**Hand-over after the visit to a feed mill group**

They fill 25 kg sacks and still stack them by hand. Backs are suffering and the night shift can't be staffed. They want a five-axis palletising robot with an air-powered sack gripper. Other mills have the same problem, so plan for 300 a year.

**The work**
- Sacks lie about 870 × 365 × 155 mm. Widths vary from 330 to 390 mm.
- They arrive on 50 mm rollers at 80 mm pitch, each sack's length along the conveyor.
- The same tool must fetch empty 800 × 1,200 pallets (EN 13698-1, up to 25 kg) and lay slip sheets. No tool change.
- Stacks reach 1.8 m, pallet included. The far row's middle is 1.8 m from the robot's axis, and a carried sack must pass 150 mm above the layer being laid.
- Stations stand all round, so no heading may be out of reach.
- 600 sacks an hour, two shifts.

**Ratings**
- 100 kg at the tool face, gripper included, at 2,655 mm reach to the wrist centre.
- Tool face to ISO 9409-1, 125 mm circle, six M10, so that they can fit other tools later.

**The site**
- Foot and floor fixings within 1.1 m square.
- At most 1.6 t complete with its sack.
- Dusty hall, 5 to 45 °C.
- 400 V three-phase and air at 6 bar. The control cabinet is a separate job.

**Money:** works cost of €38,000 without the cabinet.

**Our means:** a normal robot builder's. We have machining, sheet-metal, welding, paint and assembly shops, and regular suppliers for castings, forgings, mouldings, extrusions, gears, heat treatment, drives and pneumatics.

**Design reasoning**

**Where the wrist has to go**

The gripper hangs below the wrist, so I start from its height. To carry a sack over the top layer, the fingers' underside must be at 1.8 + 0.15 m. The tool and wrist add 0.647 and 0.215 m, which puts the wrist centre at 2.81 m.

I take a lower arm of 1,075 mm and a forearm of 1,280 mm set 225 mm above the elbow, so √(1,280² + 225²) = 1,300 mm from elbow to wrist. The shoulder sits 312 mm out from the swivel axis and 670 mm up. With the arm leaning 76° forward, reach is 312 + 1,075 sin 76° + 1,300 = 2,655 mm.

The wrist pitches 125° from the forearm, so with the gripper level the forearm can point at most 35° up. Bolted straight to the floor, this arm then lifts the wrist to only 0.67 + 1.075 + 0.92 m, about 2.66 m. A 360 mm stand raises the shoulder to 1.03 m, and the same arm carries a sack at the full 2.81 m out to 1.87 m. The stand is a cheap weldment, while a longer arm would cost torque at the main joints.

**Holding the arm up**

At full reach the 100 kg load asks 100 × 9.81 × 2.34 = 2.3 kN m of the shoulder. My estimate for the arm's own weight adds 3.9. A 30 N m motor through a 171:1 cycloidal reducer gives about 4.1 kN m continuously, so the motor alone loses. A bigger motor would also break the rule that the three main axes share one type.

I add a spring balancer behind the shoulder. Two nested coils of about 68 N/mm together, compressed 226 mm at full lean, pull 15.4 kN on a 214 mm lever, which is 3.3 kN m. The motor is left with about 2.9 there, and at worst, near 45° of lean where the springs pull less, with about 3.7. The elbow needs about 2.0 kN m and has 3.1.

The swivel turns through gears and a hollow reducer, about 141:1 in all. Its peak of 7.8 kN m against roughly 1,570 kg m² at full reach gives 5 rad/s², so 130°/s comes in about half a second.

The two wrist motors could sit at the wrist. They weigh 14.6 kg each and would add 29.2 × 9.81 × 1.3 = 370 N m at the elbow. I put them above the elbow and drive through two concentric shafts in the forearm. The inner shaft is 24 mm thick. It whirls at about 4,800 rpm and runs at 3,420 at most, so it needs no steady bearing. Splined sleeves let both shafts float at the wrist.

The pitch reducer is rated 784 N m. With the gripper held out level, gripper and sack need about 670. The roll reducer is a flat unit made to order, because the catalogue size is 20 mm too long for the wrist.

**Every heading, with the cables up the middle**

A fixed stop and the dog that strikes it both have width, so they always leave a dead sector. My dog pushes a block along two rods, and the block meets a rubber pad at 182.5° either way. The controller uses ±180°.

The harness rises through an 80 mm bore on the swivel axis. It has 670 mm of free length, so half a turn twists it 270° a metre. Above that it loops past the shoulder and elbow under clamps. Air and signals for the tool run in a tube above the forearm.

**Iron near the floor, aluminium near the load**

At 300 a year a die-casting tool would never pay for itself on pieces this large. Welding hollow, curved links would take many hours each. Sand castings with cores suit the volume and the cost aim. They ask for 2° of draft or so, 3 mm to machine, and openings that hold the cores.

The base is cast iron. Turret, lower arm and balancer housings are ductile iron. From the elbow outward the castings are A356 aluminium, since each kilogram there loads two or three joints. The lower arm is a box with 12 mm walls. At mid-height it weighs about 85 kg a metre, where a solid one would weigh about 400 and take the robot past 1.6 t.

Pilots centre the joints, and diamond pins set their angle. O-rings, lip seals and a gasket keep grease in and feed dust out. The mitre gears are stock hardened ones, which are cheaper than cutting our own.

**Letting go of a sack**

Jaws that close from both sides need free room on both sides to swing open, and a half-laid row has one open side. So I use a single rack of ten fingers that slides out level. The 14 mm rods stand at 80 mm pitch and enter the 30 mm gaps between rollers with 8 mm on each side. Their tips reach under 300 of the sack's 365 mm. A 300 mm stroke brings them flush with a fixed plate, which strips the sack off. It drops 14 mm.

For 400 N shared by ten fingers at a lever of about 249 mm, from the sack's middle to the bar, bending is 40 × 249 / 269 = 37 MPa. Each finger is held by one screw and can be changed by itself.

Two ball rails carry the load, and two rodless cylinders only push. They give 2 × 491 mm² × 0.6 MPa = 590 N, while dragging the fingers from under sack and clamp should take about 200. Drivers in slotted holes keep side loads off the cylinders.

A side plate on two guided cylinders presses the sack against the fixed plate, and a top pad steadies it at reduced pressure. Four hooks swing 20 mm under a pallet's deck, level, 68 mm below the fingers. Six suction cups drop 41 mm past the fingers for slip sheets.

The gripper gets 75 of the 100 kg. That decides its thin laser-cut plates, its frame tubes with walls of 2 mm or less and the aluminium behind its fingers. The side plate is aluminium too: in stainless steel it would weigh 0.55 × 0.19 × 0.00476 m³ × 5,300 kg/m³ = 2.6 kg more, and gripper, hoses and sack would come to about 101 kg. Most of what we make for it is cut from stock, which also suits the cost aim.

**Putting it together**

The base stands on trestles with its underside open. Swivel reducer, turret, shoulder and lower arm follow, then the balancer, which is closed in a press and pinned. Elbow and forearm come next. The wrist is built and shimmed on a bench and slides into its splines. Harness and connector panel follow, and the arm is slung by four eyebolts onto the stand's two pins. The gripper goes on last. Motors, encoder batteries and grease points are reached from outside.

**Check against the brief**

- Reach: met, 2,655 mm.
- 100 kg at the face: with the gripper hanging down, as it works, the elbow holds it at 2.0 of 3.1 kN m. The shoulder's 3.7 of 4.1 kN m rests on my estimate of the arm's weight, so it isn't shown until that is worked out piece by piece, with the motor's rating at 45 °C. The gripper weighs about 72.4 kg. Its 12 m of hoses and leads and 2 m of filled conduit add about 12 × 0.04 + 2 × 0.2 = 0.9 kg, so with the sack the face carries 72.4 + 0.9 + 25 = 98.3 kg. These are estimates and little is left over, so the finished tool must be weighed with its hoses on.
- Sack widths: met, 315 to 405 mm. Rollers: met.
- Stack and far row: the arm reaches 1.87 m at carrying height. The forearm then slopes up to the wrist, so which way round the gripper can hang there without touching it is to be tested.
- Every heading: met.
- Tool face: met, with six M10 on a 125 mm circle and an 80 mm pilot.
- Mass: met, estimated at 1,150 + 170 + 73 + 25 = 1,418 kg.
- Floor: met, 920 mm square over the feet.
- Supplies: met, with 400 V motors and 6 bar cylinders.
- Pallets and slip sheets: the geometry fits the 800 × 1,200 pallet and no wider one. The grip is to be tested.
- 600 an hour, two shifts: to be tested. That leaves 6 s a sack; the cycle, the motors' heating and the life of reducers, springs and twisted cables must be worked out first.
- Dust and temperature: to be tested. Feed dust can explode, so the mills must say whether the hall is a zoned area; no bought part is specified for one yet.
- Cost: not costed, so whether €38,000 is enough stays open until every piece is priced. Sand castings, shared motor sizes, stock gears and cut stock serve it.

The swivel stop takes a slow overrun, but not the 4 kJ of full speed at full reach. If controller and brake fail, the arm breaks through and can hit someone. A safe end stop is therefore missed, and before release the stop itself must be made to take that energy and the motor's push. At 0.3 m from the axis the motor pushes with 7.8 / 0.3 = 26 kN, and stopping 4 kJ within 50 mm adds 80 kN. A piece that crushes at such a force, and the dog, ears and screws to bear it, have still to be worked out. The model still has the weaker stop.

Some weak spots stay open. With this gripper on, the controller must stop upward wrist pitch before the top plate reaches the conduit's gland; that angle has to be worked out and set before release. The two wrist reducers tie us to one maker, and the honed spur gears to an outside gear shop, so supply for 300 a year has to be agreed with both.

design.py (build123d, millimetres) builds the pieces and their assembly, and ends with product, the parts list, where each made piece names the folder of its shop programs. Its other words: bodies: what moves as one, the first standing still; joins: how the copies of a body hold; joints: a tree, each at 0 in the pose drawn; loops: pins that close a linkage; couples: gears, screws, belts and cables; followers: pushed along until they touch; springs: their two ends; order: each copy with the way it comes from, and how far; show: about six seconds of the product at work; stands: false if it is held, hung or bolted down; mounted: what a wall, door or bench holds; pushed: stays until it is moved on; carries: the load of its use; yearly: how many are made in a year; spec: the ratings, loads, sizes and flows of such a product; drives: what moves each axis; tools: tool points with their payload; harnesses: wires and cables with their ends, holds and runs, cut to length. Part 1 of 6:

FILE: design.py
"""Five-axis palletizing robot, 100 kg at 2655 mm, on a stand, with a pneumatic sack gripper."""
import math
from collections import defaultdict, namedtuple
from functools import cache

from build123d import *


# In each link's frame X runs along the shoulder axis toward the lower arm, Y backward and Z up.
X, Y, Z = Vector(1, 0, 0), Vector(0, 1, 0), Vector(0, 0, 1)

# ---------------------------------------------------------------- Axes and pose
SHOULDER_OUT, SHOULDER_UP = 312, 670
ARM_LENGTH, ELBOW_OFFSET, FOREARM_LENGTH, FLANGE_DROP = 1075, 225, 1280, 215
SWIVEL, LEAN, DROOP, TOOL_TURN = -2, 13, 22, 15

# ---------------------------------------------------------------- Stock and threads
STOCK = 3  # machining allowance on castings
GAUGE_13, GAUGE_11 = 2.28, 3.04
PLATE_5, PLATE_6, PLATE_10, PLATE_13, PLATE_19, PLATE_32 = 4.76, 6.35, 9.53, 12.7, 19.05, 31.75
PITCH = {4: 0.7, 5: 0.8, 6: 1, 8: 1.25, 10: 1.5, 12: 1.75, 16: 2, 20: 2.5, 24: 3}
CLEARANCE = {4: 4.5, 5: 5.5, 6: 6.6, 8: 9, 10: 11, 12: 13.5, 16: 17.5, 20: 24}
HEAD = {4: (7, 3), 5: (8.5, 4), 6: (10, 5), 8: (13, 6), 10: (16, 8), 12: (18, 10), 16: (24, 14), 20: (30, 17)}  # ISO 4762: head, key
RIVET_NUTS = {4: (6, 9), 5: (7, 12), 6: (9, 13)}  # hole, length
PILOT_PLAY, LEAD_IN, PRESS, WASHER_M8 = 0.06, 0.5, 0.02, 1.6
LIGHT_PRESS, EASY_FIT = 0.01, 0.01  # seats of the small ball bearings: k5 and N7, and H6 where the other ring is the tight one
RING_ROOM, RING_SUNK = 5.4, 1.5  # a step round a pilot for an O-ring of 2 mm cord: on the diameter, and deep
GASKET, GASKET_SQUEEZED = 1, 0.8
DOWELS = {6: 12, 10: 24, 16: 40}  # ISO 2338: length by diameter, half of it in each piece
Circlip = namedtuple("Circlip", "groove width thickness rim lug")
CIRCLIPS = {15: Circlip(14.3, 1.1, 1, 18.7, 3.6), 20: Circlip(19, 1.3, 1.2, 24.2, 4), 40: Circlip(37.5, 1.85, 1.75, 46.3, 6),  # DIN 471, on shafts
            28: Circlip(29.4, 1.3, 1.2, 23.6, 4.8), 47: Circlip(49.5, 1.85, 1.75, 40.7, 6.4)}  # DIN 472, in bores

# ---------------------------------------------------------------- Stand and base
STAND_SIDE, STAND_LEG, STAND_RAIL, STAND_WALL = 750, 100, 80, 5
STAND_HEIGHT, STAND_TOP_T = 360, 30
FOOT_IN, FOOT_OUT, ANCHOR_OUT = 60, 135, 95  # from a leg's middle: eight M20 anchors outside the legs take 4 kN each at the shoulder's peak
BASE_HALF, BASE_FRONT, BASE_BACK, BASE_FOOT = 305, 310, 335, 30
BASE_DRUM, BASE_BLOCK, BASE_SHOULDER, BASE_HEIGHT, BASE_WALL = 272, 168, 163, 209, 18
BOX_HALF, BOX_BACK = 235, 425
WELL_FLOOR, PIPE_D, PIPE_BORE, PIPE_FOOT, PIPE_TOP = 147, 100, 80, 123, 359
# The swivel's stop: the turret's dog pushes a block along two rods, until it meets the rubber pad at one of the base's ears, at 182.5 degrees either way.
# A hard overrun bends the block's tooth, at half the force that an ear bears, and the block is changed
EAR_GAP, EAR_WIDTH, EAR_SPAN, EAR_FOOT, EAR_TOP, STOP_PAD_T = 172, 48, (240, 325), 195, 257, 20
STOP_Y, STOP_ROD_D, STOP_RODS, STOP_ROD_LENGTH = 299, 20, (212, 240), 236
BLOCK_HALF, TOOTH_HALF, DOG_HALF, DOG_R = 20, 10, 22, 312
STOP_TRAVEL = EAR_GAP / 2 - STOP_PAD_T - BLOCK_HALF

# ---------------------------------------------------------------- Turret and balancer
SKIRT_R, SKIRT_Z, WAIST_R, DECK_R, DECK_UNDER, DECK_TOP = 276, 261, 208, 322, 352, 375
RING_R, RING_WIDTH = 220, 112
CHEEK, INNER_CHEEK, OUTER_CHEEK = 30, -5, 345
BALANCER_X, PIVOT_BACK, CRANK = 185, 310, 215
RING_WALL, ELBOW_WALL = 36, 40  # the motors' screw holes end short of the grease
STOP_R, STOP_HEIGHT, LUG_ANGLE, LUG_BACK = 262, 12, 51, 29
LEAN_RANGE, LEAN_STOPS, BEND_RANGE, BEND_STOPS = (-60, 76), (-62, 79), (-160, 70), (-163, 73)  # shoulder and elbow: the controller's limits, and the buffers
MAST_Z = 805  # the harness twists freely from the base up to here
SHELL_R, SHELL_WALL, SHELL_BACK, SHELL_MOUTH, SHELL_FRONT, SHELL_BOSS = 135, 16, -180, 295, 345, 155
Spring = namedtuple("Spring", "d wire coils")
OUTER_SPRING, INNER_SPRING = Spring(225, 22, 6.5), Spring(174, 17, 9)  # of opposite hands: 68 N/mm, and 3.3 kN m at full lean
SPRING_FREE, SPRING_SEAT, ROD_LENGTH = 470, 325, 499
ROD_D, PIVOT_D, PIVOT_SEAT, CRANK_PIN_D, EYE_R, EYE_WIDTH, EYE_NECK, FORK_GAP = 40, 40, 50, 25, 29, 42, 27, 47

# ---------------------------------------------------------------- Lower arm
ARM_PARTING, ARM_WALL, LOWER_HUB_R, UPPER_HUB_R = 240, 12, 185, 152
LOWER_HUB_IN, LOWER_HUB_OUT, UPPER_HUB_IN, LOWER_WEB, UPPER_WEB, EAR_FACE = 139, 302, 186, 235, 225, 262
ARM_ROWS = [  # height above the shoulder, inner and outer face, front and back
    (0, 146, 295, -179, 178), (100, 118, 297, -183, 140), (200, 88, 300, -180, 106), (300, 72, 305, -169, 92),
    (400, 68, 310, -160, 90), (500, 83, 313, -153, 90), (600, 106, 313, -149, 90), (700, 133, 311, -149, 90),
    (800, 142, 306, -155, 95), (900, 143, 299, -155, 109), (990, 150, 292, -150, 128), (1075, 156, 286, -146, 145)]
HARNESS_D, HARNESS_Y, CLAMP_PAD, COVER_PAD, COVER_Z, COVER_SIZE = 46, -35, 318, 340, 505, (146, 236)
ARM_CLAMPS = [(HARNESS_Y, 285), (-20, 845)]
CLAMP_WIDTH, CLAMP_PITCH, CONDUIT_D, ELBOW_HARNESS_D = 44, 80, 28, 39.5
CLIPS, CLIP_FOOT = {"Large clip": 26, "Middle clip": 21, "Small clip": 12}, 1.9

# ---------------------------------------------------------------- Elbow and forearm
ELBOW_R, ELBOW_MOTOR_FACE, ELBOW_FACE, SIDE_PAD = 162, 15, 148, -142
GEARBOX_HALF, GEARBOX_TOP, GEARBOX_BACK, APRON_FACE, APRON_FOOT, BRACKET_FACE = 133, 376, -196, -296, -99, 182
FOREARM_ROOT, FOREARM_END, ROOT_R, ROOT_FLANGE, END_R = 300, 1075, 140, 22, 88
ROOT_PILOT, END_PILOT, END_BORE = 200, 112, 16
ELBOW_STOP_R, ELBOW_STOP_X, ELBOW_LUG_BACK, FLOOR_STOP = 190, 112, 305, (-150, -107)
FOREARM_PADS, PAD_HEIGHT = (404, 627, 698), 86
TUBE_D, TUBE_SIDE, TUBE_RISE, TUBE_START, TUBE_LENGTH, TUBE_CLAMP_WIDTH = 56, -40, 142, 360, 664, 19.05

# ---------------------------------------------------------------- Wrist
NECK_R, NECK_FLANGE, BARREL_R, BARREL_END, DISC_R, DISC_FACE, DISC_BACK = 47, 18, 55, 76, 98, -52, -36
TILT_R, TILT_FACE, TILT_IN, TILT_FOOT = 118, -84, -54, -155
CASE_R, CASE_IN, CASE_FLOOR, CASE_RIM = 65, 78, 86, 120
FLANGE_D, FLANGE_T, TOOL_CIRCLE, TOOL_PILOT, TOOL_PILOT_DEPTH = 160, 22, 125, 80, 8  # ISO 9409-1-125-6-M10

# ---------------------------------------------------------------- Gearing
SWIVEL_MODULE, SWIVEL_PINION, CENTRE_GEAR = 2.5, 26, 114
WRIST_MODULE, PITCH_PINION, PITCH_GEAR, ROLL_PINION, ROLL_GEAR, GEAR_WIDTH = 2, 28, 60, 42, 46, 18
BACKLASH, HONED_BACKLASH = 0.12, 0.06  # what a tooth is thinned by: splines and mitres, and the spur gears, which are honed to grade 7 after hardening
SWIVEL_CENTRES = SWIVEL_MODULE * (SWIVEL_PINION + CENTRE_GEAR) / 2
WRIST_CENTRES = WRIST_MODULE * (PITCH_PINION + PITCH_GEAR) / 2
SIDE_CENTRES = WRIST_MODULE * ROLL_GEAR
WRIST_MOTOR_ANGLE, PINION_END, PITCH_GEAR_START, PITCH_GEAR_SCREW = 40, 69, 247, 34
SHAFT_D, TUBE_SEAT, GEAR_SEAT = 15, 30, 38
Key = namedtuple("Key", "width height length sunk")
SMALL_KEY, QUILL_KEY, LOW_KEY = Key(5, 5, 14, 3), Key(8, 7, 20, 4), Key(10, 6, 22, 3.7)  # DIN 6885-1, and DIN 6885-3 on the tube
BEARINGS = {"6002": (15, 32, 9), "6902": (15, 28, 7), "6204": (20, 47, 14), "6206": (30, 62, 16), "6207": (35, 72, 17), "6208": (40, 80, 18),
            "6910": (50, 72, 12), "6826": (130, 165, 18)}
SHIM, SHIMS = 0.5, {SHAFT_D: 20, TUBE_SEAT: 40}  # behind each mitre gear; the fitter picks 0.2 to 0.8 for 0.1 of backlash
# The long shafts, from the elbow axis. Splined sleeves join them to the wrist's own two shafts, which are measured from the wrist centre.
INNER_START, INNER_BEARING, OUTER_START, CROSS_START, CROSS_LENGTH = 225, 252, 268, 15, 99
QUILL_START, QUILL_END, STUB_START, STUB_END, NEEDLE, STUB_BEARING = 38, 248, 15, 278, 56, 233
QUILL_CLIP, CLIP_STAGGER = STUB_BEARING + BEARINGS["6902"][2], 4  # a spacer sets the stub's circlip so far behind the quill's, and their lugs pass
SPLINE_LENGTH, RUN_OUT, END_FLOAT = 20, 11, 3
Splines = namedtuple("Splines", "module teeth")
PITCH_SPLINES, ROLL_SPLINES = Splines(1, 37), Splines(0.8, 16)
OUTER_LENGTH, INNER_LENGTH = FOREARM_LENGTH - QUILL_END - END_FLOAT - OUTER_START, FOREARM_LENGTH - STUB_END - END_FLOAT - INNER_START
Mitre = namedtuple("Mitre", "module teeth face bore hub back screw")
LARGE_MITRE, SMALL_MITRE = Mitre(2.5, 25, 10, TUBE_SEAT, 46, 54, 44), Mitre(2, 20, 8, SHAFT_D, 26, 35, 29)

# ---------------------------------------------------------------- Gripper, from the middle of the tool flange: (x, z) in its side view
FRAME_TUBE, FRAME_Y, FRAME_TOP, STRUT_LEAN, STRUT_TOPS, BEAM_SPAN = 40, 100, -205, 47, (55, -175), (-450, -50)
SPINE_TUBE, SPINE, END_Y = 50, (-150, -270), 437
POST_X, POST_TUBE, TIE_AT, HOSE_HOLE = -50, 30, (-418, -154), (-288, -360)
LONG_PIVOT, SHORT_PIVOT, CUP_BAR, RACK_BAR = (-320, -408), (-445, -427), (-630, -521), (-272, -582)
LONG_STUD, SHORT_STUD = (-575, -252), (-200, -292)
LONG_HOOK, LONG_ANGLE, LONG_SWING, SHORT_HOOK, SHORT_ANGLE, SHORT_SWING = 515, 19, -45, 289, 166, 57
LONG_LEVER, LONG_LEVER_ANGLE, SHORT_LEVER, SHORT_LEVER_ANGLE = 127, 100, 102, 84
# The hooks shut level under the deck of an 800 x 1200 pallet (EN 13698-1), in the openings between its blocks
PALLET_X, HOOK_Z, HOOK_PLAY, TOE, TOE_Y, SHORT_HOOK_Y = (-665, 135), -715, 4, 20, (395, 440), 120
# The finger rack slides level on two ball rails, with two blocks on each. Two rodless cylinders only push it
RAIL_FRONT, RAIL_Z, RAIL_LENGTH, RACK_STROKE, BLOCK_XS = -196, -526, 460, 300, (-231, -311)
RAIL_SIDE, RAIL_PITCH, RAIL_SUNK, BLOCK_SIZE, BLOCK_PITCH = 15, 60, 5.3, (61.4, 34, 28), 26  # ISO 12090-1, size 15
BED_SCREWS = [(x, -498) for x in (-250, -280, -510)]
RODLESS, RODLESS_CAP, RODLESS_Z, CARRIAGE, HANGER_Y = (500, 46, 40), 30, -481, (120, 36, 12), 176
FINGER_D, FINGER_PITCH, FINGERS, FINGER_SLOPE, FINGER_Z, FINGER_BEND = 14, 80, 10, 40, -640, 30
FINGER_TIP, FINGER_CHAMFER, FINGER_SCREW = 110, 2.5, -9  # the tips reach under four fifths of the sack
HUB_D, HUB_LENGTH, HUB_FLOAT, ROCKER_D, STUD_LENGTH, EYE_SEAT = 36, 30, 3, 20, 42, 20
CUPS, CUP_PITCH, CUP_TUBE = 6, 120, 25
SACK_X, SACK_Y, SACK_TOP = (-190, 175), (-450, 420), -477
GUIDE_FRONT, GUIDE_Z, GUIDE_OUT, CHEEK_FOOT = -45, -412, 135, -465
# A guided cylinder. screws: across and along its side, between its bore and its guide rods; plate_screws: in its end plate.
Guide = namedtuple("Guide", "name slide size plate bore stroke rod rod_pitch screw screws plate_screws")
GUIDE = Guide("Guided cylinder", "Guided slide", (100, 48, 213), 15, 32, 175, 16, 37, 8, [(u, -v) for u in (-22.5, 22.5) for v in (73, 133)], [(u, v) for u in (-15.5, 15.5) for v in (-14, 14)])
CUP_GUIDE = Guide("Cup cylinder", "Cup slide", (83, 36, 138), 10, 20, 100, 10, 27, 5, [(u, -v) for u in (-14, 14) for v in (80, 124)], [(u, v) for u in (-35, 35) for v in (-9, 9)])
SQUEEZE = 50  # collars stop the side plate at the narrowest sack


# ================================================================ Patterns and features
def sin(angle):
    return math.sin(math.radians(angle))


def cos(angle):
    return math.cos(math.radians(angle))


def polar(r, angle, centre=(0, 0)):
    return centre[0] + r * cos(angle), centre[1] + r * sin(angle)


def ring(r, count, start=0, centre=(0, 0)):
    return [polar(r, start + 360 * k / count, centre) for k in range(count)]


def fan(r, middle, count, step):
    return [polar(r, middle + step * (k - (count - 1) / 2)) for k in range(count)]


def corners(u, v, centre=(0, 0)):
    return [(centre[0] + a * u, centre[1] + b * v) for a, b in ((-1, -1), (1, -1), (1, 1), (-1, 1))]


def on_x(x, points):
    return [Vector(x, u, v) for u, v in points]


def on_y(y, points):
    return [Vector(u, y, v) for u, v in points]


def on_z(z, points):
    return [Vector(u, v, z) for u, v in points]


def plane(origin=(0, 0, 0), out=Z, across=None):
    return Plane(Vector(origin), x_dir=across or (Y if abs(out.X) > 0.5 else X), z_dir=out)


def at(origin=(0, 0, 0), out=Z, across=None):
    return plane(origin, out, across).location


def outline(points):
    """A face with corners (u, v), or (u, v, radius) where they are rounded."""
    ends = []
    for before, here, after in zip(points[-1:] + points[:-1], points, points[1:] + points[:1]):
        p, r = Vector(*here[:2]), here[2] if len(here) > 2 else 0
        a, b = ((Vector(*q[:2]) - p).normalized() for q in (before, after))
        half = a.get_angle(b) / 2
        back = r * cos(half) / sin(half)
        ends.append([p + a * back, p + (a + b).normalized() * (r / sin(half) - r), p + b * back] if r else [p])
    edges = []
    for here, after in zip(ends, ends[1:] + ends[:1]):
        if len(here) > 1:
            edges.append(Edge.make_three_point_arc(*here))
        if (after[0] - here[-1]).length > 1e-6:
            edges.append(Edge.make_line(here[-1], after[0]))
    return Face(Wire(edges))


def oblong(u0, u1, v0, v1, r=0):
    return [(u0, v0, r), (u1, v0, r), (u1, v1, r), (u0, v1, r)]


def stepped(start, outside, inside=(), edge=LEAD_IN):
    """The half section (r, z) of a turned piece from its steps (diameter, end); edges that stand out are chamfered."""
    def side(steps):
        return [(d / 2, z) for (d, end), begin in zip(steps, [start, *(s[1] for s in steps)]) for z in (begin, end)]

    points, section = side(outside) + side(inside or [(0, outside[-1][1])])[::-1], []
    for before, here, after in zip(points[-1:] + points[:-1], points, points[1:] + points[:1]):
        p, a, b = Vector(here), Vector(before) - Vector(here), Vector(after) - Vector(here)
        size = min(edge, 0.4 * a.length, 0.4 * b.length)
        if size > 0.15 and here[0] and a.cross(b).Z < 0:
            section += [tuple(p + q.normalized() * size)[:2] for q in (a, b)]
        else:
            section.append(here)
    return section


def turned(section, on=Plane.XY, mode=Mode.ADD):
    """Revolves a half section (r, z) about the plane's normal."""
    revolve(on.location * Plane.XZ.location * outline(section), Axis(on.origin, on.z_dir), mode=mode)


def disc(d, low, high, on=Plane.XY, mode=Mode.ADD):
    extrude(on.offset(low) * Face(Wire.make_circle(d / 2)), high - low, dir=on.z_dir, mode=mode)


def boss(d, height, on, edge=3):
    """A cast boss with 2 degrees of draft, d across at its top."""
    turned([(0, 0), (d / 2 + height * sin(2), 0), (d / 2, height, edge), (0, height)], on)


def prism(points, on, height, draft=0, edge=0, both=False, mode=Mode.ADD):
    """Extrudes an outline, with draft, and rounds the far edge or both edges."""
    section = outline(points)
    section = section if section.normal_at().Z > 0 else outline(points[::-1])
    solid = Solid.extrude_taper(section, Z * height, draft) if draft else Solid.extrude(section, Z * height)
    if edge:
        levels = solid.edges().group_by(Axis.Z)
        solid = solid.fillet(edge, [*levels[-1], *(levels[0] if both else ())])
    add(on.location * solid, mode=mode)


# Machined features. "out" points out of the metal; "clear" is how far above its face a cutter takes stock away.
Holes = namedtuple("Holes", "spots out d depth thread thread_depth pitch reamed flat countersink", defaults=(0, 0, 0, False, False, 0))
Seat = namedtuple("Seat", "spot out d depth fit clear inner", defaults=(0, False, STOCK + 1, 0))
Flat = namedtuple("Flat", "spot out length width clear", defaults=(STOCK + 1,))
Keyseat = namedtuple("Keyseat", "spot out key", defaults=(SMALL_KEY,))
FACE_MILL, DRILL_POINT = 80, 118


def key_outline(key):
    return oblong(-key.width / 2, key.width / 2, -key.length / 2, key.length / 2, key.width / 2)


def clear(spots, out, size, depth):
    """Clearance holes for screws, through metal of that depth."""
    return Holes(spots, out, CLEARANCE[size], depth + 1)


def tapped(spots, out, size, depth, pitch=0):
    pitch = pitch or PITCH[size]
    return Holes(spots, out, round(size - pitch + 0.01, 1), depth + 3 * pitch, size, depth, pitch)


def reamed(spots, out, d, depth):
    return Holes(spots, out, d, depth, reamed=True)


def sunk(spots, out, d, depth):
    return Holes(spots, out, d, depth, flat=True)


def dowelled(spots, out, d):
    return reamed(spots, out, d, DOWELS[d] / 2 + 0.5)


def zero_mark(on, r, angle, height):
    """A hole in a link's rim. At an axis's zero the marks of its two links stand in line, and the two pins of a setting gauge enter them."""
    out = on.x_dir * cos(angle) + on.y_dir * sin(angle)
    return reamed([on.origin + on.z_dir * height + out * r], out, 5, 5)


def buffer_seat(x, centre, r, angle, way):
    """The seat and the axis of a buffer whose face lies on a radius at that angle, and looks toward larger angles (1) or smaller ones (-1)."""
    out = Vector(0, *polar(1, angle + 90 * way))
    return Vector(x, *polar(r, angle, centre)) - out * STOP_HEIGHT, out


def spun(section):
    return Solid.revolve(Plane.XZ * outline(section), 360, Axis.Z)


def machine(features):
    """Takes the machined features out of the piece that is being built: faces and seats first, then holes."""
    seats, holes = [], []
    for f in features:
        if isinstance(f, Holes):
            point = 0 if f.flat or f.reamed else f.d / 2 * cos(DRILL_POINT / 2) / sin(DRILL_POINT / 2)
            mouth = [(f.d / 2, -f.thread_depth), (f.thread / 2, -f.thread_depth), (f.thread / 2, 1)] if f.thread else [(f.d / 2, 1)]
            if f.countersink:
                mouth = [(f.d / 2, (f.d - f.countersink) / 2), (f.countersink / 2 + 1, 1)]
            hole = spun([(0, -f.depth - point), (f.d / 2, -f.depth), *mouth, (0, 1)])
            holes += [at(spot, f.out) * hole for spot in f.spots]
        elif isinstance(f, Seat):
            r = f.d / 2
            mouth = [(r, -LEAD_IN), (r + 2 * LEAD_IN, LEAD_IN), (f.inner / 2, LEAD_IN)] if f.fit else [(r, f.clear), (f.inner / 2, f.clear)]
            seats.append(at(f.spot, f.out) * spun([(f.inner / 2, -f.depth), (r, -f.depth), *mouth]))
        elif isinstance(f, Flat):
            seats.append(at(f.spot, f.out) * Solid.extrude(outline(oblong(-f.length / 2, f.length / 2, -f.width / 2, f.width / 2, FACE_MILL / 2)), Z * f.clear))
        else:
            seats.append(at(f.spot - f.out * f.key.sunk, f.out) * Solid.extrude(outline(key_outline(f.key)), Z * f.key.height))
    for cutters in (seats, holes):
        if cutters:
            add(cutters, clean=False, mode=Mode.SUBTRACT)


def half_tooth(module, teeth, r, backlash=BACKLASH):
    """Half the angle that an involute tooth of 20 degrees spans at radius r."""
    base = module * teeth / 2 * cos(20)
    involute = lambda a: math.tan(a) - a
    return math.degrees((math.pi / 2 - backlash / module) / teeth + involute(math.radians(20)) - involute(math.acos(min(base / r, 1))))


def toothed(module, teeth, low, high, bore, backlash=HONED_BACKLASH):
    """Adds a spur gear with a tooth on +X."""
    root, tip = module * (teeth / 2 - 1.25), module * (teeth / 2 + 1)
    foot = max(root, module * teeth / 2 * cos(20))
    edges = []
    for k in range(teeth):
        point = lambda r, side, k=k: polar(r, 360 * k / teeth + side * half_tooth(module, teeth, r, backlash))
        for side in (-1, 1):
            edges.append(Edge.make_three_point_arc(point(foot, side), point((foot + tip) / 2, side), point(tip, side)))
            if foot > root:
                edges.append(Edge.make_line(point(root, side), point(foot, side)))
        edges += [Edge.make_line(point(tip, -1), point(tip, 1)), Edge.make_line(point(root, 1), point(root, -1, k + 1))]
    extrude(Pos(0, 0, low) * Face(Wire(edges), [Wire.make_circle(bore / 2)]), high - low, dir=Z)


KEYWAYS = {15: (5, 9.8), 24: (8, 15.3), 30: (8, 18.3), 35: (10, 20.8), 38: (10, 21.4)}  # DIN 6885, by bore: width, floor from the axis


def keyway(bore, low, high):
    width, floor = KEYWAYS[bore]
    prism(oblong(0, floor, -width / 2, width / 2), Plane.XY.offset(low), high - low, mode=Mode.SUBTRACT)


def hollow_bar(width, height, wall, length):
    """Adds a cold-formed hollow section along Z."""
    for inset, mode in ((0, Mode.ADD), (wall, Mode.SUBTRACT)):
        u, v = width / 2 - inset, height / 2 - inset
        prism(oblong(-u, u, -v, v, 2 * wall - inset), Plane.XY, length, mode=mode)


Fold = namedtuple("Fold", "thickness radius width legs angles")


def folded(fold):
    """Adds a sheet bent about Y: straight legs, the first along X from the origin, and bends that turn up where positive."""
    here, t, r = Location(), fold.thickness, fold.radius
    for leg, angle in zip(fold.legs, [*fold.angles, 0]):
        section = Plane.YZ * outline(oblong(-fold.width / 2, fold.width / 2, 0, t))
        extrude(here * section, leg, dir=here.x_axis.direction)
        here *= Pos(leg, 0, 0)
        if angle:
            centre = Pos(0, 0, t + r if angle > 0 else -r)
            revolve(here * section, Axis((here * centre).position, -Y if angle > 0 else Y), abs(angle))
            here *= centre * Rot(0, -angle, 0) * centre.inverse()


# ================================================================ Bought drive units, their insides
# A motor's flange face is z = 0 and its shaft points to +Z.
Motor = namedtuple("Motor", "name bought side flange pilot circle screw shaft shaft_length stator brake cap seal socket aside grams")
MAIN_MOTOR = Motor("Main motor", "AC servo motor 400 V 5.5 kW 30 N m 18 A 4000 rpm with brake and absolute encoder", 174, 18, 114.3, 200, 12, 35, 79, 180, 238, 266, 122, 270, 0, (16500, 7000, 5000, 500))
WRIST_MOTOR = Motor("Wrist motor", "AC servo motor 400 V 2.7 kW 12 N m 7.3 A 4000 rpm with brake and absolute encoder", 130, 14, 110, 145, 8, 24, 58, 170, 222, 246, 116, 225, 25, (8500, 3300, 2400, 400))
MOTOR_SHOULDER = 9

# A reducer's case is bolted on at z = 0 and its output carrier faces +Z.
# The wrist's two are their maker's builds for this robot, ordered by these sizes: a catalogue RV-40E is 20 too long for the wrist.
PITCH_TAIL = 180
Reducer = namedtuple("Reducer", "name bought ratio back case pilot screw holes head carrier face bore carrier_screw carrier_holes seals grams dowel dowel_at")
SWIVEL_RV = Reducer("Swivel reducer", "hollow cycloidal reducer RV-400C 3920 N m", 33.14, -49, [(396, 0), (450, 50)], 396, 12, ring(211, 18), 36, 370, 57, 138, 16,
                    fan(168, 15, 8, 15) + fan(168, 120, 4, 15) + fan(168, 240, 4, 15), (400, 307), (30000, 58000, 12000), 10, polar(168, 292))
SHOULDER_RV = Reducer("Shoulder reducer", "cycloidal reducer RV-450E 4410 N m", 171, -57, [(320, 0), (370, 24)], 320, 12, ring(172.5, 20), 11, 280, 83, 55.1, 16,
                      [p for a in (70, 190, 310) for p in fan(118, a, 7, 15)], (323, 198), (19000, 44500, 2500), 10, polar(118, 130))
ELBOW_RV = Reducer("Elbow reducer", "cycloidal reducer RV-320E 3136 N m", 171, -73, [(270, 0), (320, 34)], 270, 12, ring(147, 16, 11.25), 21, 230, 49, 55.1, 16,
                   [p for a in (20, 140, 260) for p in fan(92, a, 6, 17)], (273, 150), (14000, 27500, 2500), 10, polar(92, 80))
PITCH_RV = Reducer("Pitch reducer", "cycloidal reducer of the RV-80E size, 230 x 84, 784 N m, its carrier bored for a 6206", 57, -48, [(PITCH_TAIL - PILOT_PLAY, -14), (230, 0), (190, 28)], 190, 8, ring(106, 12, 15), -14, 160, 36, 31, 8,
                   fan(72, 66, 3, 13) + fan(72, 180, 6, 13) + fan(72, 294, 3, 13), (194, 112), (4700, 7900, 500), 6, polar(72, 114))
ROLL_RV = Reducer("Roll reducer", "flat cycloidal reducer 190 x 56, 412 N m, its carrier bored for a 6204", 57, -15, [(140, 0), (190, 17), (160, 37)], 140, 8, ring(87.5, 6, 30), 17, 120, 41, 26, 8,
                  ring(49, 8, 22.5), (150, 70), (3300, 3900, 200), 6, (49, 0))

# ================================================================ Base
BASE_BOLTS = corners(215, 275) + corners(272, 215)
BASE_DOWELS, DOWEL_PLAY = [(-240, -240), (240, 240)], 0.03  # a round pin, and a diamond pin that takes 0.1 of error in their pitch
BASE_EYES = corners(270, 275)  # for four M20 eyebolts to DIN 580, by which the folded arm is slung level
PIPE_SCREWS = ring(61, 4, 45)
BASE_PLUG, BASE_CLIP = Vector(0, -243, 177), Vector(-18, 176, WELL_FLOOR - 22)
DRAIN_ANGLE = 155  # the grease outlet slants down under the reducer's case into the well
DRAIN_WAY = Vector(0, *polar(1, DRAIN_ANGLE))
STOP_ROD_ENDS = [Vector(EAR_GAP / 2 + EAR_WIDTH, STOP_Y, z) for z in STOP_RODS]
STOP_ROD_GRIPS = [spot - X * EAR_WIDTH / 2 for spot in STOP_ROD_ENDS]
BASE_EARTH = Vector(75, 172, BASE_CLIP.Z)  # left bare of paint
PANEL_Z, PANEL_SIZE = 112, (420, 160)
PANEL_SCREWS = corners(198, 70) + [(0, -70), (0, 70)]
BASE_CUTS = [
    Flat(Vector(0, 50, 0), -Z, 680, 820),
    clear(on_z(BASE_FOOT + STOCK, BASE_BOLTS), Z, 20, BASE_FOOT + 2 * STOCK),
    *[Seat(spot, Z, 44) for spot in on_z(BASE_FOOT, BASE_BOLTS + BASE_EYES)],
    Seat(Z * BASE_HEIGHT, Z, 476),
    Seat(Z * BASE_HEIGHT, Z, SWIVEL_RV.pilot, 52, True),
    Seat(Z * WELL_FLOOR, Z, 170),
    Seat(Z * WELL_FLOOR, Z, PIPE_D, 26),
    Seat(Z * WELL_FLOOR, Z, PIPE_D + RING_ROOM, RING_SUNK),
    tapped(on_z(BASE_HEIGHT, SWIVEL_RV.holes), Z, 12, 24),
    tapped(on_z(WELL_FLOOR, PIPE_SCREWS), Z, 6, 13),
    tapped([BASE_CLIP, BASE_EARTH], -Z, 6, 12),
    tapped([Vector(u, BOX_BACK, PANEL_Z + v) for u, v in PANEL_SCREWS], Y, 6, 12),
    reamed(on_z(0, BASE_DOWELS), -Z, 16 + DOWEL_PLAY, DOWELS[16] / 2 + 0.5),
    reamed(STOP_ROD_ENDS, X, STOP_ROD_D - PRESS, STOP_ROD_LENGTH + 1),
    Holes([spot + Y * (EAR_SPAN[1] - STOP_Y) for spot in STOP_ROD_GRIPS], Y, 4.2, 22, 5, 19, PITCH[5]),
    zero_mark(Plane.XY, 228.5, -30, BASE_HEIGHT - 5.5),
    Holes([BASE_PLUG], DRAIN_WAY, 9, 60, 10, 10, 1),
    tapped(on_z(BASE_FOOT, BASE_EYES), Z, 20, BASE_FOOT + 5)]


@cache
def base_body():
    with BuildPart() as body:
        floor, rise = Plane.XY.offset(-STOCK), BASE_SHOULDER + STOCK
        prism(oblong(-BASE_HALF - 1, BASE_HALF + 1, -BASE_FRONT - 1, BASE_BACK + 8, 30), floor, BASE_FOOT + 2 * STOCK, 2, 3)
        prism(oblong(-BASE_BLOCK, BASE_BLOCK, -BASE_FRONT + 5, BASE_BACK + 20, 16), floor, rise, 1.5, 8)
        prism(oblong(-BASE_HALF + 5, BASE_HALF - 5, -BASE_BLOCK - 6, BASE_BLOCK + 6, 16), floor, rise, 1.5, 8)
        turned([(0, -STOCK), (BASE_DRUM, -STOCK), (BASE_DRUM - 5, BASE_SHOULDER - 3, 12), (240, BASE_SHOULDER - 3), (238, 186, 12),
                (229, 196, 8), (228, BASE_HEIGHT + STOCK), (0, BASE_HEIGHT + STOCK)])
        prism(oblong(-BOX_HALF, BOX_HALF, BASE_BACK, BOX_BACK - 4, 18), floor, BASE_HEIGHT + 4, 1.5, 8)
        prism(oblong(-148, 148, EAR_SPAN[0] - 12, BASE_BACK + 30, 14), Plane.XY.offset(150), EAR_FOOT - 150, 2, 8)
        plug = (BASE_PLUG.Y, BASE_PLUG.Z)
        prism([(-220, 150), (-220, 190), polar(13, DRAIN_ANGLE - 90, plug), polar(27, DRAIN_ANGLE + 90, plug)], plane(X * -14, X), 28)
        for side in (-1, 1):
            prism(oblong(-EAR_WIDTH / 2, EAR_WIDTH / 2, *EAR_SPAN, 6), plane((side * (EAR_GAP + EAR_WIDTH) / 2, 0, EAR_FOOT - 1)), EAR_TOP - EAR_FOOT + 1, 1, 3)
        prism(oblong(242, 290, 20, 150, 10), Plane.XY.offset(150), 52, 3, 4)
        prism(oblong(-13, 13, -52, 52, 8), plane((266, 85, 203), -Z), 18, 3, 4, mode=Mode.SUBTRACT)  # trough in the side block
        prism(oblong(-214, 214, PANEL_Z - 83, PANEL_Z + 83, 8), plane(Y * BOX_BACK, -Y), 16)  # seat of the connector panel
    return body.part


@cache
def base_room():
    """The hollow underside, the way to the connector panel and the reducer's well."""
    with BuildPart() as room:
        floor, w = Plane.XY.offset(-10), BASE_WALL
        rise = BASE_SHOULDER - w + 10
        prism(oblong(w - BASE_BLOCK, BASE_BLOCK - w, w + 32 - BASE_FRONT, BASE_BACK + 30, 14), floor, rise, 1.5, 8)
        prism(oblong(w + 5 - BASE_HALF, BASE_HALF - w - 5, w - BASE_BLOCK - 6, BASE_BLOCK + 6 - w, 14), floor, rise, 1.5, 8)
        turned([(0, -10), (BASE_DRUM - w, -10), (BASE_DRUM - w - 4, BASE_SHOULDER - w - 4, 10), (0, BASE_SHOULDER - w - 4)])
        turned([(0, WELL_FLOOR - 22), (212, WELL_FLOOR - 22, 10), (222, 170), (0, 170)], mode=Mode.SUBTRACT)
        prism(oblong(w - BOX_HALF, BOX_HALF - w, BASE_BACK + 12, BOX_BACK - w - 2, 16), floor, BASE_HEIGHT - w + 10, 1.5, 8)
        prism(oblong(-76, 76, 264, BASE_BACK + 40, 10), floor, BASE_HEIGHT - w - 4, 1.5, 8)
        prism(oblong(-184, 184, PANEL_Z - 58, PANEL_Z + 58, 14), plane(Y * (BOX_BACK + 5), -Y), 45)
        turned([(0, 100), (46, 100), (46, WELL_FLOOR + STOCK), (76, WELL_FLOOR + STOCK), (82, WELL_FLOOR - 2), (193, WELL_FLOOR - 2, 8), (195, 220), (0, 220)])
    return room.part


@cache
def base_casting():
    with BuildPart() as casting:
        add(base_body())
        add(base_room(), mode=Mode.SUBTRACT)
        prism(oblong(-25, 25, -BASE_FRONT - 20, -BASE_FRONT + 30, 8), Plane.XY.offset(-10), 85, 2, 4, mode=Mode.SUBTRACT)  # locating notch
    return casting.part


def make_base():
    with BuildPart() as base:
        add(base_casting())
        machine(BASE_CUTS)
    return base.part


# ================================================================ Turret
J2 = (-SHOULDER_OUT, SHOULDER_UP)
PIVOT = (PIVOT_BACK, SHOULDER_UP)
TURRET_SEAT, MOTOR_PAD, CHEEK_FACE = BASE_HEIGHT + SWIVEL_RV.face, DECK_TOP + 3, OUTER_CHEEK + CHEEK
SWIVEL_MOTOR = Vector(-SWIVEL_CENTRES, 0, MOTOR_PAD)
MAIN_SCREWS = ring(MAIN_MOTOR.circle / 2, 4, 45)
CAP_SCREWS = ring(33, 4, 45)
STOP_SEAT, STOP_WAY = buffer_seat(58, J2, STOP_R, 90 + LUG_ANGLE + LEAN_STOPS[1], -1)
BACK_STOP_SEAT, BACK_STOP_WAY = buffer_seat(43, J2, STOP_R, 90 + LUG_BACK + LEAN_STOPS[0], 1)
TURRET_BRACKET_SCREWS = [(-45, 502), (-45, 448)]
CHEEK_PAD, BOSS_CAP = CHEEK_FACE + 3, Vector(186, -296, 416)
CHEEK_PADS = [(168, 238, 522, 624), (75, 150, 490, 540), (-16, 16, 432, 518), (-54, 24, 353, 376), (171, 246, 353, 376)]
CHEEK_BOSSES = [(222, z) for z in (440, 462, 503)]
GEAR_BEARING, PIPE_SEAL = 326, 345
DECK_CLIPS = [("Middle clip", (112, 0), 0), ("Small clip", (-56, -100), 240)]  # screw, and the cables' heading
MAST_CLIPS = [(name, Vector(INNER_CHEEK, y, MAST_Z)) for name, y in (("Large clip", 22), ("Middle clip", -126), ("Small clip", 112), ("Small clip", -80))]


def around(centre, points):
    return [(centre[0] + u, centre[1] + v) for u, v in points]


def motor_seat(spot, out, wall):
    """Pilot, and behind it the lip seal's seat and the bore for the input gear."""
    return [Seat(spot, out, MAIN_MOTOR.pilot, 7, True), Seat(spot - out * 7, out, 72, 13, True), Seat(spot - out * 20, out, 64, wall - 18)]


TURRET_NIPPLES = [(Vector(-14, 134, DECK_TOP), Z), (Vector(42, *polar(RING_R, 80, J2)), Vector(0, *polar(1, 80)))]
CHEEK_HOLES = clear(on_x(INNER_CHEEK, [(y, z) for y in (-60, -10, 40, 90) for z in (670, 720)]), -X, 8, CHEEK)  # for the user's equipment
TURRET_CUTS = [
    clear(on_z(DECK_TOP, SWIVEL_RV.carrier_holes), Z, 16, DECK_TOP - SKIRT_Z),
    Seat(Z * SKIRT_Z, -Z, SWIVEL_RV.carrier, TURRET_SEAT - SKIRT_Z, True),
    Flat(SWIVEL_MOTOR, Z, 206, 206),
    Seat(SWIVEL_MOTOR, Z, MAIN_MOTOR.pilot, 7, True),
    Seat(Z * GEAR_BEARING, -Z, 196),
    Seat(Z * GEAR_BEARING, -Z, BEARINGS["6826"][1] + PRESS, BEARINGS["6826"][2], True),
    Seat(Z * (PIPE_SEAL - 1), -Z, 152, 1),
    Seat(Z * PIPE_SEAL, -Z, 125, 12),
    dowelled(on_z(TURRET_SEAT, [SWIVEL_RV.dowel_at]), -Z, SWIVEL_RV.dowel),
    tapped([SWIVEL_MOTOR + Vector(p) for p in MAIN_SCREWS], Z, 12, 21),
    Seat(Vector(RING_WIDTH, *J2), X, 2 * RING_R + 6),
    Seat(Vector(RING_WIDTH, *J2), X, SHOULDER_RV.pilot, 60, True),
    tapped(on_x(RING_WIDTH, around(J2, SHOULDER_RV.holes)), X, 12, 24),
    tapped(on_x(RING_WIDTH, around(J2, fan(203, 195, 9, 15))), X, 10, 16),  # for the optional range stops
    Flat(Vector(0, *J2), -X, 206, 206),
    *motor_seat(Vector(0, *J2), -X, RING_WALL),
    tapped(on_x(0, around(J2, MAIN_SCREWS)), -X, 12, 21),
    *[f for x, out in ((CHEEK_FACE + 1, X), (INNER_CHEEK - 1, -X)) for f in (
        Seat(Vector(x, *PIVOT), out, 104), Seat(Vector(x, *PIVOT), out, PIVOT_SEAT, CHEEK + 3, True), tapped(on_x(x, around(PIVOT, CAP_SCREWS)), out, 6, 16))],
    tapped(on_x(CHEEK_FACE, TURRET_BRACKET_SCREWS), X, 8, 16),
    tapped(on_x(CHEEK_PAD, [(y, 364) for y in (-40, -15, 10, 185, 210, 235)] + [(0, 448), (0, 502)]), X, 8, 12),  # for the user's equipment
    tapped([STOP_SEAT], STOP_WAY, 10, 20),
    tapped([BACK_STOP_SEAT], BACK_STOP_WAY, 8, 16),
    tapped(on_x(CHEEK_PAD, [(92, 515), (134, 515), *((192, z) for z in (537, 570, 609)), *CHEEK_BOSSES]), X, 8, 12),
    zero_mark(Plane.XY, SKIRT_R - 0.5, -30, SKIRT_Z + 9),
    zero_mark(plane((0, *J2), X), RING_R, 188, RING_WIDTH - 12),
    CHEEK_HOLES,
    tapped(on_z(DECK_TOP, [spot for _, spot, _ in DECK_CLIPS]), Z, 6, 13),
    tapped([spot for _, spot in MAST_CLIPS], -X, 6, 13),
    *[Holes([spot], out, 5, 44, 6, 9, 1) for spot, out in TURRET_NIPPLES]]


@cache
def turret_casting():
    with BuildPart() as casting:
        turned([(0, SKIRT_Z), (SKIRT_R, SKIRT_Z, 3), (SKIRT_R - 1, SKIRT_Z + 20, 4), (WAIST_R, SKIRT_Z + 22, 10), (WAIST_R, DECK_UNDER - 2, 10),
                (DECK_R, DECK_UNDER + 1, 3), (DECK_R - 1, DECK_TOP, 3), (0, DECK_TOP)])
        for angle in [side + 13 * k for side in (0, 90, 180, 270) for k in range(-2, 3)]:
            rib = plane(Vector(*polar(8, angle + 90)), Vector(*polar(1, angle - 90)), Vector(*polar(1, angle)))
            prism([(200, SKIRT_Z + 10), (262, SKIRT_Z + 10), (314, DECK_UNDER + 6), (200, DECK_UNDER + 6)], rib, 16)
        prism([(20, -280), (240, -312, 40), (342, -120), (CHEEK_FACE - 2, -92, 12), (CHEEK_FACE - 2, 248, 8), (20, 248)], Plane.XY.offset(DECK_UNDER - 4), DECK_TOP - DECK_UNDER + 4)
        disc(104, SKIRT_Z + 10, DECK_TOP - 5, plane(-X * SWIVEL_CENTRES))
        prism(oblong(-DOG_HALF, DOG_HALF, -DOG_R, 20 - SKIRT_R, 3), Plane.XY.offset(SKIRT_Z), 23)
        prism(oblong(-89, 89, -88, 88, 22), plane(SWIVEL_MOTOR).offset(-34), 34 + STOCK)
        # Shoulder ring on its flared foot, with the stop's boss.
        turned([(0, -STOCK), (100, -STOCK), (104, 1), (RING_R, 1, 16), (RING_R, RING_WIDTH + STOCK), (0, RING_WIDTH + STOCK)], plane((0, *J2), X))
        prism(oblong(-90, 90, -90, 90, 22), plane((-STOCK, *J2), X), 10)
        loft([Plane.XY.offset(z) * outline(oblong(*size, 20)) for z, size in (
            (DECK_TOP - 8, (-85, 128, -306, -192)), (425, (-35, 112, -392, -192)), (530, (14, 104, -470, -186)))], ruled=True)
        prism(oblong(-44, 44, -60, 40, 14), plane(STOP_SEAT, STOP_WAY, -X).offset(-24), 24, edge=4)
        prism([(STOP_SEAT.Y - 10, STOP_SEAT.Z - 38), (-400, 420), (-300, 366), (-300, 520), (-440, 520)], plane(X * 34, X), 48, edge=6, both=True)
        prism(oblong(-22, 24, -24, 62, 8), plane(BACK_STOP_SEAT, BACK_STOP_WAY, -X).offset(-56), 56, edge=2)
        # Cheeks for the balancer; the inner one is tied to the ring over the cable pipe.
        prism([(-68, DECK_UNDER - 5, 5), (252, DECK_UNDER - 5, 5), (244, 510, 160), (PIVOT_BACK + 86, 716, 46), (PIVOT_BACK - 18, 720, 46), (-68, 540, 16)],
              plane(X * OUTER_CHEEK, X), CHEEK, edge=4, both=True)
        prism([(205, 360), (305, 360), (300, 520, 160), (PIVOT_BACK + 76, 716, 46), (-160, 800), (-160, 620), (205, 600, 70)], plane(X * INNER_CHEEK, X), CHEEK, edge=4, both=True)
        prism([(-158, 740), (170, 740), (130, MAST_Z + 20, 14), (-158, MAST_Z + 20, 14)], plane(X * INNER_CHEEK, X), CHEEK, edge=4, both=True)
        disc(96, -6, CHEEK - 6 + 4, plane((OUTER_CHEEK + 6, *PIVOT), X))
        disc(96, -6, CHEEK - 6 + 4, plane((INNER_CHEEK + CHEEK - 6, *PIVOT), -X))
        for pad in CHEEK_PADS:
            prism(oblong(*pad, 6), plane(X * (CHEEK_PAD - 5), X), 5, edge=1.5)
        for spot in CHEEK_BOSSES:
            boss(18, 5, plane((CHEEK_PAD - 5, *spot), X), 1.5)
        prism([(-24, 556, 8), (244, 690, 8), (255, 668, 8), (-13, 534, 8)], plane(X * (CHEEK_PAD - 5), X), 5, edge=2.5)  # rib along the outer cheek's top
        # Kerb and front boss.
        prism([(215, -288), (338, -108), (322, -97), (199, -277)], Plane.XY.offset(DECK_TOP - 5), 44, edge=5)
        prism(oblong(146, 226, -296, -262, 12), Plane.XY.offset(DECK_TOP - 5), 76, edge=6)
        disc(40, -18, 5, plane(BOSS_CAP, -Y), Mode.SUBTRACT)
        # Gear rooms and the hollow of the foot
        turned([(0, SKIRT_Z - 5), (151, SKIRT_Z - 5), (149, 335, 6), (95, 335, 3), (94, GEAR_BEARING - STOCK), (79, GEAR_BEARING - STOCK), (78, 341, 3),
                (56, 341), (56, 361), (72, DECK_TOP + 1), (0, DECK_TOP + 1)], mode=Mode.SUBTRACT)
        turned([(0, 279), (37, 279, 5), (39, MOTOR_PAD + 10), (0, MOTOR_PAD + 10)], plane(-X * SWIVEL_CENTRES), Mode.SUBTRACT)
        turned([(0, -10), (28, -10), (28, RING_WALL), (182, RING_WALL, 8), (182, 56, 8), (156, 72), (157, RING_WIDTH + 10), (0, RING_WIDTH + 10)], plane((0, *J2), X), Mode.SUBTRACT)
        prism([(-312, 392, 8), (-215, 392, 8), (-215, 450, 8), (-372, 432, 6)], plane(X * -100, X), 182, edge=5, mode=Mode.SUBTRACT)
    return casting.part


def make_turret():
    with BuildPart() as turret:
        add(turret_casting())
        machine(TURRET_CUTS)
    return turret.part


# ================================================================ Lower arm
J3 = (0, ARM_LENGTH)
LOWER_SEAT, UPPER_SEAT = RING_WIDTH + SHOULDER_RV.face, ELBOW_FACE + ELBOW_RV.face
COVER_SCREWS = corners(58, 100)
CLAMP_SCREWS = [(-CLAMP_PITCH / 2, 0), (CLAMP_PITCH / 2, 0)]
ARM_PLUGS = [Vector(LOWER_WEB + 20, -12, 66), Vector(UPPER_WEB + 18, -10, ARM_LENGTH + 48)]
ARM_BOSSES = [(-118, 650), (62, 650), (-126, 385), (62, 385), (-104, 905), (74, 890), *corners(46, 16, (HARNESS_Y, 352)), *corners(46, 16, (HARNESS_Y, 775))]
HUB_BOSSES = [(-138, 174), (-70, 174)]
ARM_CUTS = [
    clear(on_x(LOWER_WEB + STOCK, SHOULDER_RV.carrier_holes), X, 16, LOWER_WEB - LOWER_SEAT + 2 * STOCK),
    clear(on_x(UPPER_WEB + STOCK, around(J3, ELBOW_RV.carrier_holes)), X, 16, UPPER_WEB - UPPER_SEAT + 2 * STOCK),
    Seat(X * (LOWER_SEAT - 12), -X, SHOULDER_RV.carrier, 12, True),
    Seat(Vector(UPPER_HUB_IN, *J3), -X, ELBOW_RV.carrier, UPPER_SEAT - UPPER_HUB_IN, True),
    Seat(X * LOWER_WEB, X, 266, inner=206),
    Seat(Vector(UPPER_WEB, *J3), X, 214, inner=154),
    Seat(Vector(EAR_FACE, CRANK, 0), X, 96, clear=42),
    reamed([Vector(EAR_FACE, CRANK, 0)], X, CRANK_PIN_D, EAR_FACE - LOWER_HUB_IN + 2),
    tapped(on_x(EAR_FACE, around((CRANK, 0), CAP_SCREWS)), X, 6, 16),
    tapped(on_x(COVER_PAD, around((HARNESS_Y, COVER_Z), COVER_SCREWS)), X, 8, 16),
    tapped(on_x(CLAMP_PAD, [p for c in ARM_CLAMPS for p in around(c, CLAMP_SCREWS)]), X, 6, 12),
    tapped(on_x(CLAMP_PAD, ARM_BOSSES), X, 8, 10),
    tapped(on_x(LOWER_HUB_OUT, fan(161, 235, 2, 90) + HUB_BOSSES), X, 8, 12),
    dowelled(on_x(LOWER_SEAT, [SHOULDER_RV.dowel_at]), -X, SHOULDER_RV.dowel),
    dowelled(on_x(UPPER_SEAT, around(J3, [ELBOW_RV.dowel_at])), -X, ELBOW_RV.dowel),
    zero_mark(plane(out=X), LOWER_HUB_R - 2, 188, LOWER_HUB_IN + 14),
    zero_mark(plane((0, *J3), X), UPPER_HUB_R - 2, 67.5, UPPER_HUB_IN + 14),
    Holes(ARM_PLUGS, X, 9, 62, 10, 12, 1)]

def arm_loft(rows, inset=0):
    """The arm's trunk: rounded sections that lean in 2 degrees each way from the parting."""
    sections = []
    for z, inner, outer, front, back in rows:
        x0, x1, y0, y1 = inner + inset, outer - inset, front + inset, back - inset
        a, b = (ARM_PARTING - x0) * sin(2), (x1 - ARM_PARTING) * sin(2)
        sections.append(Plane.XY.offset(z) * outline([(ARM_PARTING, y0), (x1, y0 + b, 44 - inset), (x1, y1 - b, 44 - inset), (ARM_PARTING, y1),
                                                     (x0, y1 - a, 26 - inset), (x0, y0 + a, 26 - inset)]))
    return sections


@cache
def arm_body():
    with BuildPart() as body:
        lower, upper = plane(out=X), plane((0, *J3), X)
        loft(arm_loft(ARM_ROWS))
        lug = lambda tip: [(*polar(215, 90 + LUG_ANGLE), 0), (*polar(tip, 90 + LUG_ANGLE), 6), (*polar(tip + 18, 86 + LUG_ANGLE), 8), (*polar(292, 90 + LUG_BACK), 0), (*polar(215, 90 + LUG_BACK), 0)]
        loft([plane(X * x, X) * outline(lug(tip)) for x, tip in ((26, 284), (80, 304), (190, 226))], ruled=True)
        turned([(0, 0), (237, 0), (227, LOWER_HUB_IN + 1), (0, LOWER_HUB_IN + 1)], lower, Mode.SUBTRACT)
        turned([(0, 100), (194, 100), (190, UPPER_HUB_IN + 1), (0, UPPER_HUB_IN + 1)], upper, Mode.SUBTRACT)
        for on, r, inner, outer in ((lower, LOWER_HUB_R, LOWER_HUB_IN, LOWER_HUB_OUT), (upper, UPPER_HUB_R, UPPER_HUB_IN, 293)):
            turned([(0, inner), (r - 2.5, inner, 4), (r, ARM_PARTING), (r - 2, outer, 14), (0, outer)], on)
        # The lug that meets the elbow's two buffers
        front = [tuple(Vector(FLOOR_STOP[0] + u, FLOOR_STOP[1] - STOP_HEIGHT).rotate(Axis.Z, BEND_STOPS[1]))[:2] for u in (28, -26)]
        prism([(*p, 3) for p in (*front, *(polar(ELBOW_STOP_R + u, ELBOW_LUG_BACK) for u in (22, -20)))], upper.offset(ELBOW_STOP_X - 20), ARM_PARTING - ELBOW_STOP_X + 10)
        # Fork for the balancer's eye.
        for start, end in ((LOWER_HUB_IN + 2, BALANCER_X - FORK_GAP / 2), (BALANCER_X + FORK_GAP / 2, EAR_FACE + STOCK)):
            prism([(120, -112), (CRANK + 92, 0, 46), (120, 112)], lower.offset(start), end - start)
        # Wells for the two rings of screws, each round a raised middle.
        for on, web, middle, crown, rim in ((lower, LOWER_WEB, 98, 20, 140), (upper, UPPER_WEB, 73, 18, 113)):
            turned([(0, web + crown), (middle - 6, web + crown, 6), (middle, web + STOCK, 3), (rim, web + STOCK, 5), (rim + 14, 330), (0, 330)], on, Mode.SUBTRACT)
        # Seats of the two reducers, each with a grease room in its middle
        grease_room = lambda seat, r: [(r, seat - STOCK), (r - 1, seat + 6, 3), (0, seat + 6)]
        turned([(0, 130), (148, 130), (145, LOWER_SEAT - 12, 3), (137, LOWER_SEAT - 12), (136, LOWER_SEAT - STOCK), *grease_room(LOWER_SEAT, 80)], lower, Mode.SUBTRACT)
        turned([(0, 180), (112, 180), (111, UPPER_SEAT - STOCK), *grease_room(UPPER_SEAT, 58)], upper, Mode.SUBTRACT)
        # Pads for the harness cover, its clamps and the user's equipment.
        prism(oblong(-78, 78, -123, 123, 16), plane((290, HARNESS_Y, COVER_Z), X), COVER_PAD - 290, 2, 2)
        for clamp in ARM_CLAMPS:
            prism(oblong(-58, 58, -27, 27, 8), plane((285, *clamp), X), CLAMP_PAD - 285, 2, 2)
        for spot in ARM_BOSSES:
            boss(24, CLAMP_PAD - 280, plane((280, *spot), X))
        for spot in HUB_BOSSES:
            boss(20, LOWER_HUB_OUT - 280, plane((280, *spot), X), 1.5)
    return body.part


@cache
def arm_room():
    """The trunk's hollow, open under the harness."""
    with BuildPart() as room:
        loft(arm_loft(ARM_ROWS, ARM_WALL))
        turned([(0, 0), (244, 0), (240, LOWER_HUB_IN + 13, 8), (176, LOWER_HUB_IN + 13, 8), (174, 330), (0, 330)], plane(out=X), Mode.SUBTRACT)
        turned([(0, 100), (206, 100), (202, UPPER_HUB_IN + 13, 8), (142, UPPER_HUB_IN + 13, 8), (140, 330), (0, 330)], plane((0, *J3), X), Mode.SUBTRACT)
        prism(oblong(HARNESS_Y - 31, HARNESS_Y + 31, 325, 770, 28), plane(X * 270, X), 80)
    return room.part


@cache
def arm_casting():
    with BuildPart() as casting:
        add(arm_body())
        add(arm_room(), mode=Mode.SUBTRACT)
    return casting.part


def make_lower_arm():
    with BuildPart() as arm:
        add(arm_casting())
        machine(ARM_CUTS)
    return arm.part


# ================================================================ Elbow housing and forearm
AXIS_4 = (0, ELBOW_OFFSET)
ALONG_FOREARM = plane(Z * ELBOW_OFFSET, -Y)
PITCH_MOTOR_AT, ROLL_MOTOR_AT = (polar(WRIST_CENTRES, a, AXIS_4) for a in (WRIST_MOTOR_ANGLE, 180 - WRIST_MOTOR_ANGLE))
WRIST_SCREWS = ring(WRIST_MOTOR.circle / 2, 4, 45)
ROOT_SCREWS = ring(122, 12, 15)
NECK_SCREWS = [p for a in (0, 90, 180, 270) for p in fan(74, a, 4, 14)]
ROOT_DOWEL, NECK_DOWEL = (122, 0), polar(74, 45)  # they set the pitch axis parallel to the elbow's
RETAINER_SCREWS = ring(48, 4, 45)
ELBOW_STOPS = [(Vector(ELBOW_STOP_X, *FLOOR_STOP), -Z), buffer_seat(ELBOW_STOP_X, (0, 0), ELBOW_STOP_R, ELBOW_LUG_BACK - BEND_STOPS[0], -1)]
ELBOW_BRACKET_SCREWS = [(-232, 335), (-278, 302)]
SOCKET_SCREWS = corners(48, 32)
SIDE_WALL, GEARBOX_FOOT = 130, 96
WALL_OUTSIDE = [(97, APRON_FACE + 1), (SIDE_WALL, -245, 30), (SIDE_WALL, -70)]
WALL_SCREWS = [Vector(SIDE_WALL, -212, 98), Vector(115.5, -267, 98)]  # they blank two threads for the user's equipment
WALL_WAYS = [X, Vector(*WALL_OUTSIDE[1][:2]).sub(WALL_OUTSIDE[0]).cross(Z).normalized()]
HARNESS_WAY = plane((92, -234, 120), Vector(sin(30), 0, cos(30)), Y)  # cored through the neck
HARNESS_MOUTH = oblong(-257, -211, 130, 178, 21)
NECK_CELL, NECK_CELL_WIDTH = [(-208, 113, 15), (-103, 116, 15), (-150, 48, 15)], 54  # the neck is cored to a box section
NECK_PRINT = plane((73, -157, 93), Vector(0, -cos(42), -sin(42)))  # that core's print
ELBOW_NIPPLES = [(Vector(66, ELBOW_R, 0), Y), (Vector(-60, -247, GEARBOX_TOP), Z)]
ELBOW_PLUG, ELBOW_CLIP = Vector(60, -243, GEARBOX_TOP), Vector(-8, APRON_FACE + 16, 36)
ELBOW_CUTS = [
    Holes(on_y(APRON_FACE, [(-120, -60), (-120, 48), (-70, 72), (-10, -62), (60, 54), (76, -45)]), -Y, 9, 20),  # for the user's equipment
    Holes(on_x(SIDE_WALL, [(-180, -68), (-220, -68), (-220, 0)]), X, 9, 20),
    Seat(X * ELBOW_FACE, X, 2 * ELBOW_R + 6),
    Seat(X * ELBOW_FACE, X, ELBOW_RV.pilot, 76, True),
    tapped(on_x(ELBOW_FACE, ELBOW_RV.holes), X, 12, 28),
    Flat(X * ELBOW_MOTOR_FACE, -X, 204, 204),
    *motor_seat(X * ELBOW_MOTOR_FACE, -X, ELBOW_WALL),
    tapped(on_x(ELBOW_MOTOR_FACE, MAIN_SCREWS), -X, 12, 25),
    Seat(Vector(0, -FOREARM_ROOT, ELBOW_OFFSET), -Y, 2 * ROOT_R + 6),
    Seat(Vector(0, -FOREARM_ROOT, ELBOW_OFFSET), -Y, ROOT_PILOT + RING_ROOM, RING_SUNK),
    Seat(Vector(0, RING_SUNK - FOREARM_ROOT, ELBOW_OFFSET), -Y, ROOT_PILOT, 6.5, True),
    tapped(on_y(-FOREARM_ROOT, around(AXIS_4, ROOT_SCREWS)), -Y, 12, 22),
    Flat(Vector(0, GEARBOX_BACK, PITCH_MOTOR_AT[1]), Y, 320, 164),
    *[Seat(spot, Y, WRIST_MOTOR.pilot, 7, True) for spot in on_y(GEARBOX_BACK, [PITCH_MOTOR_AT, ROLL_MOTOR_AT])],
    tapped(on_y(GEARBOX_BACK, around(PITCH_MOTOR_AT, WRIST_SCREWS) + around(ROLL_MOTOR_AT, WRIST_SCREWS)), Y, 8, 13),
    tapped(on_x(ELBOW_FACE, ELBOW_BRACKET_SCREWS), X, 8, 20),
    tapped(on_y(APRON_FACE, SOCKET_SCREWS), -Y, 5, 20),
    tapped([ELBOW_CLIP - Y * 16], -Y, 6, 18),
    dowelled(on_y(-FOREARM_ROOT, around(AXIS_4, [ROOT_DOWEL])), -Y, 10),
    *[tapped([spot], out, 8, 16) for spot, out in ELBOW_STOPS],
    zero_mark(plane(out=X), ELBOW_R, 67.5, ELBOW_FACE - 12),
    *[Holes([spot], out, 5, 48, 6, 9, 1) for spot, out in ELBOW_NIPPLES],
    *[tapped([spot], out, 6, 12) for spot, out in zip(WALL_SCREWS, WALL_WAYS)],
    Holes([ELBOW_PLUG], Z, 9, 46, 10, 12, 1)]


@cache
def elbow_neck():
    """As wide as the ring, it sweeps into ring, gear box and side wall, so that no notch lies in the forearm's load path."""
    with BuildPart() as neck:
        back, inner, start = GEARBOX_BACK - 1, ELBOW_MOTOR_FACE + 1, -40
        prism([(-262, 196), (back, 196), (-186, 140, 45), (-22, ELBOW_R - 2), (-120, -40), (-156, -40), (-178, 70, 60), (-262, GEARBOX_FOOT)], plane(X * start, X), SIDE_WALL - start)
        prism([(start - 10, back), (inner, back, 45), (inner, 10), (start - 10, 10)], Plane.XY.offset(-50), 260, mode=Mode.SUBTRACT)
        prism([(inner, APRON_FACE + 1), *WALL_OUTSIDE[:2], (SIDE_WALL, -220), (inner, -220)], Plane.XY.offset(GEARBOX_FOOT), 110)
        prism([*WALL_OUTSIDE, (160, -70), (160, APRON_FACE + 1)], Plane.XY, 220, mode=Mode.SUBTRACT)
    return neck.part
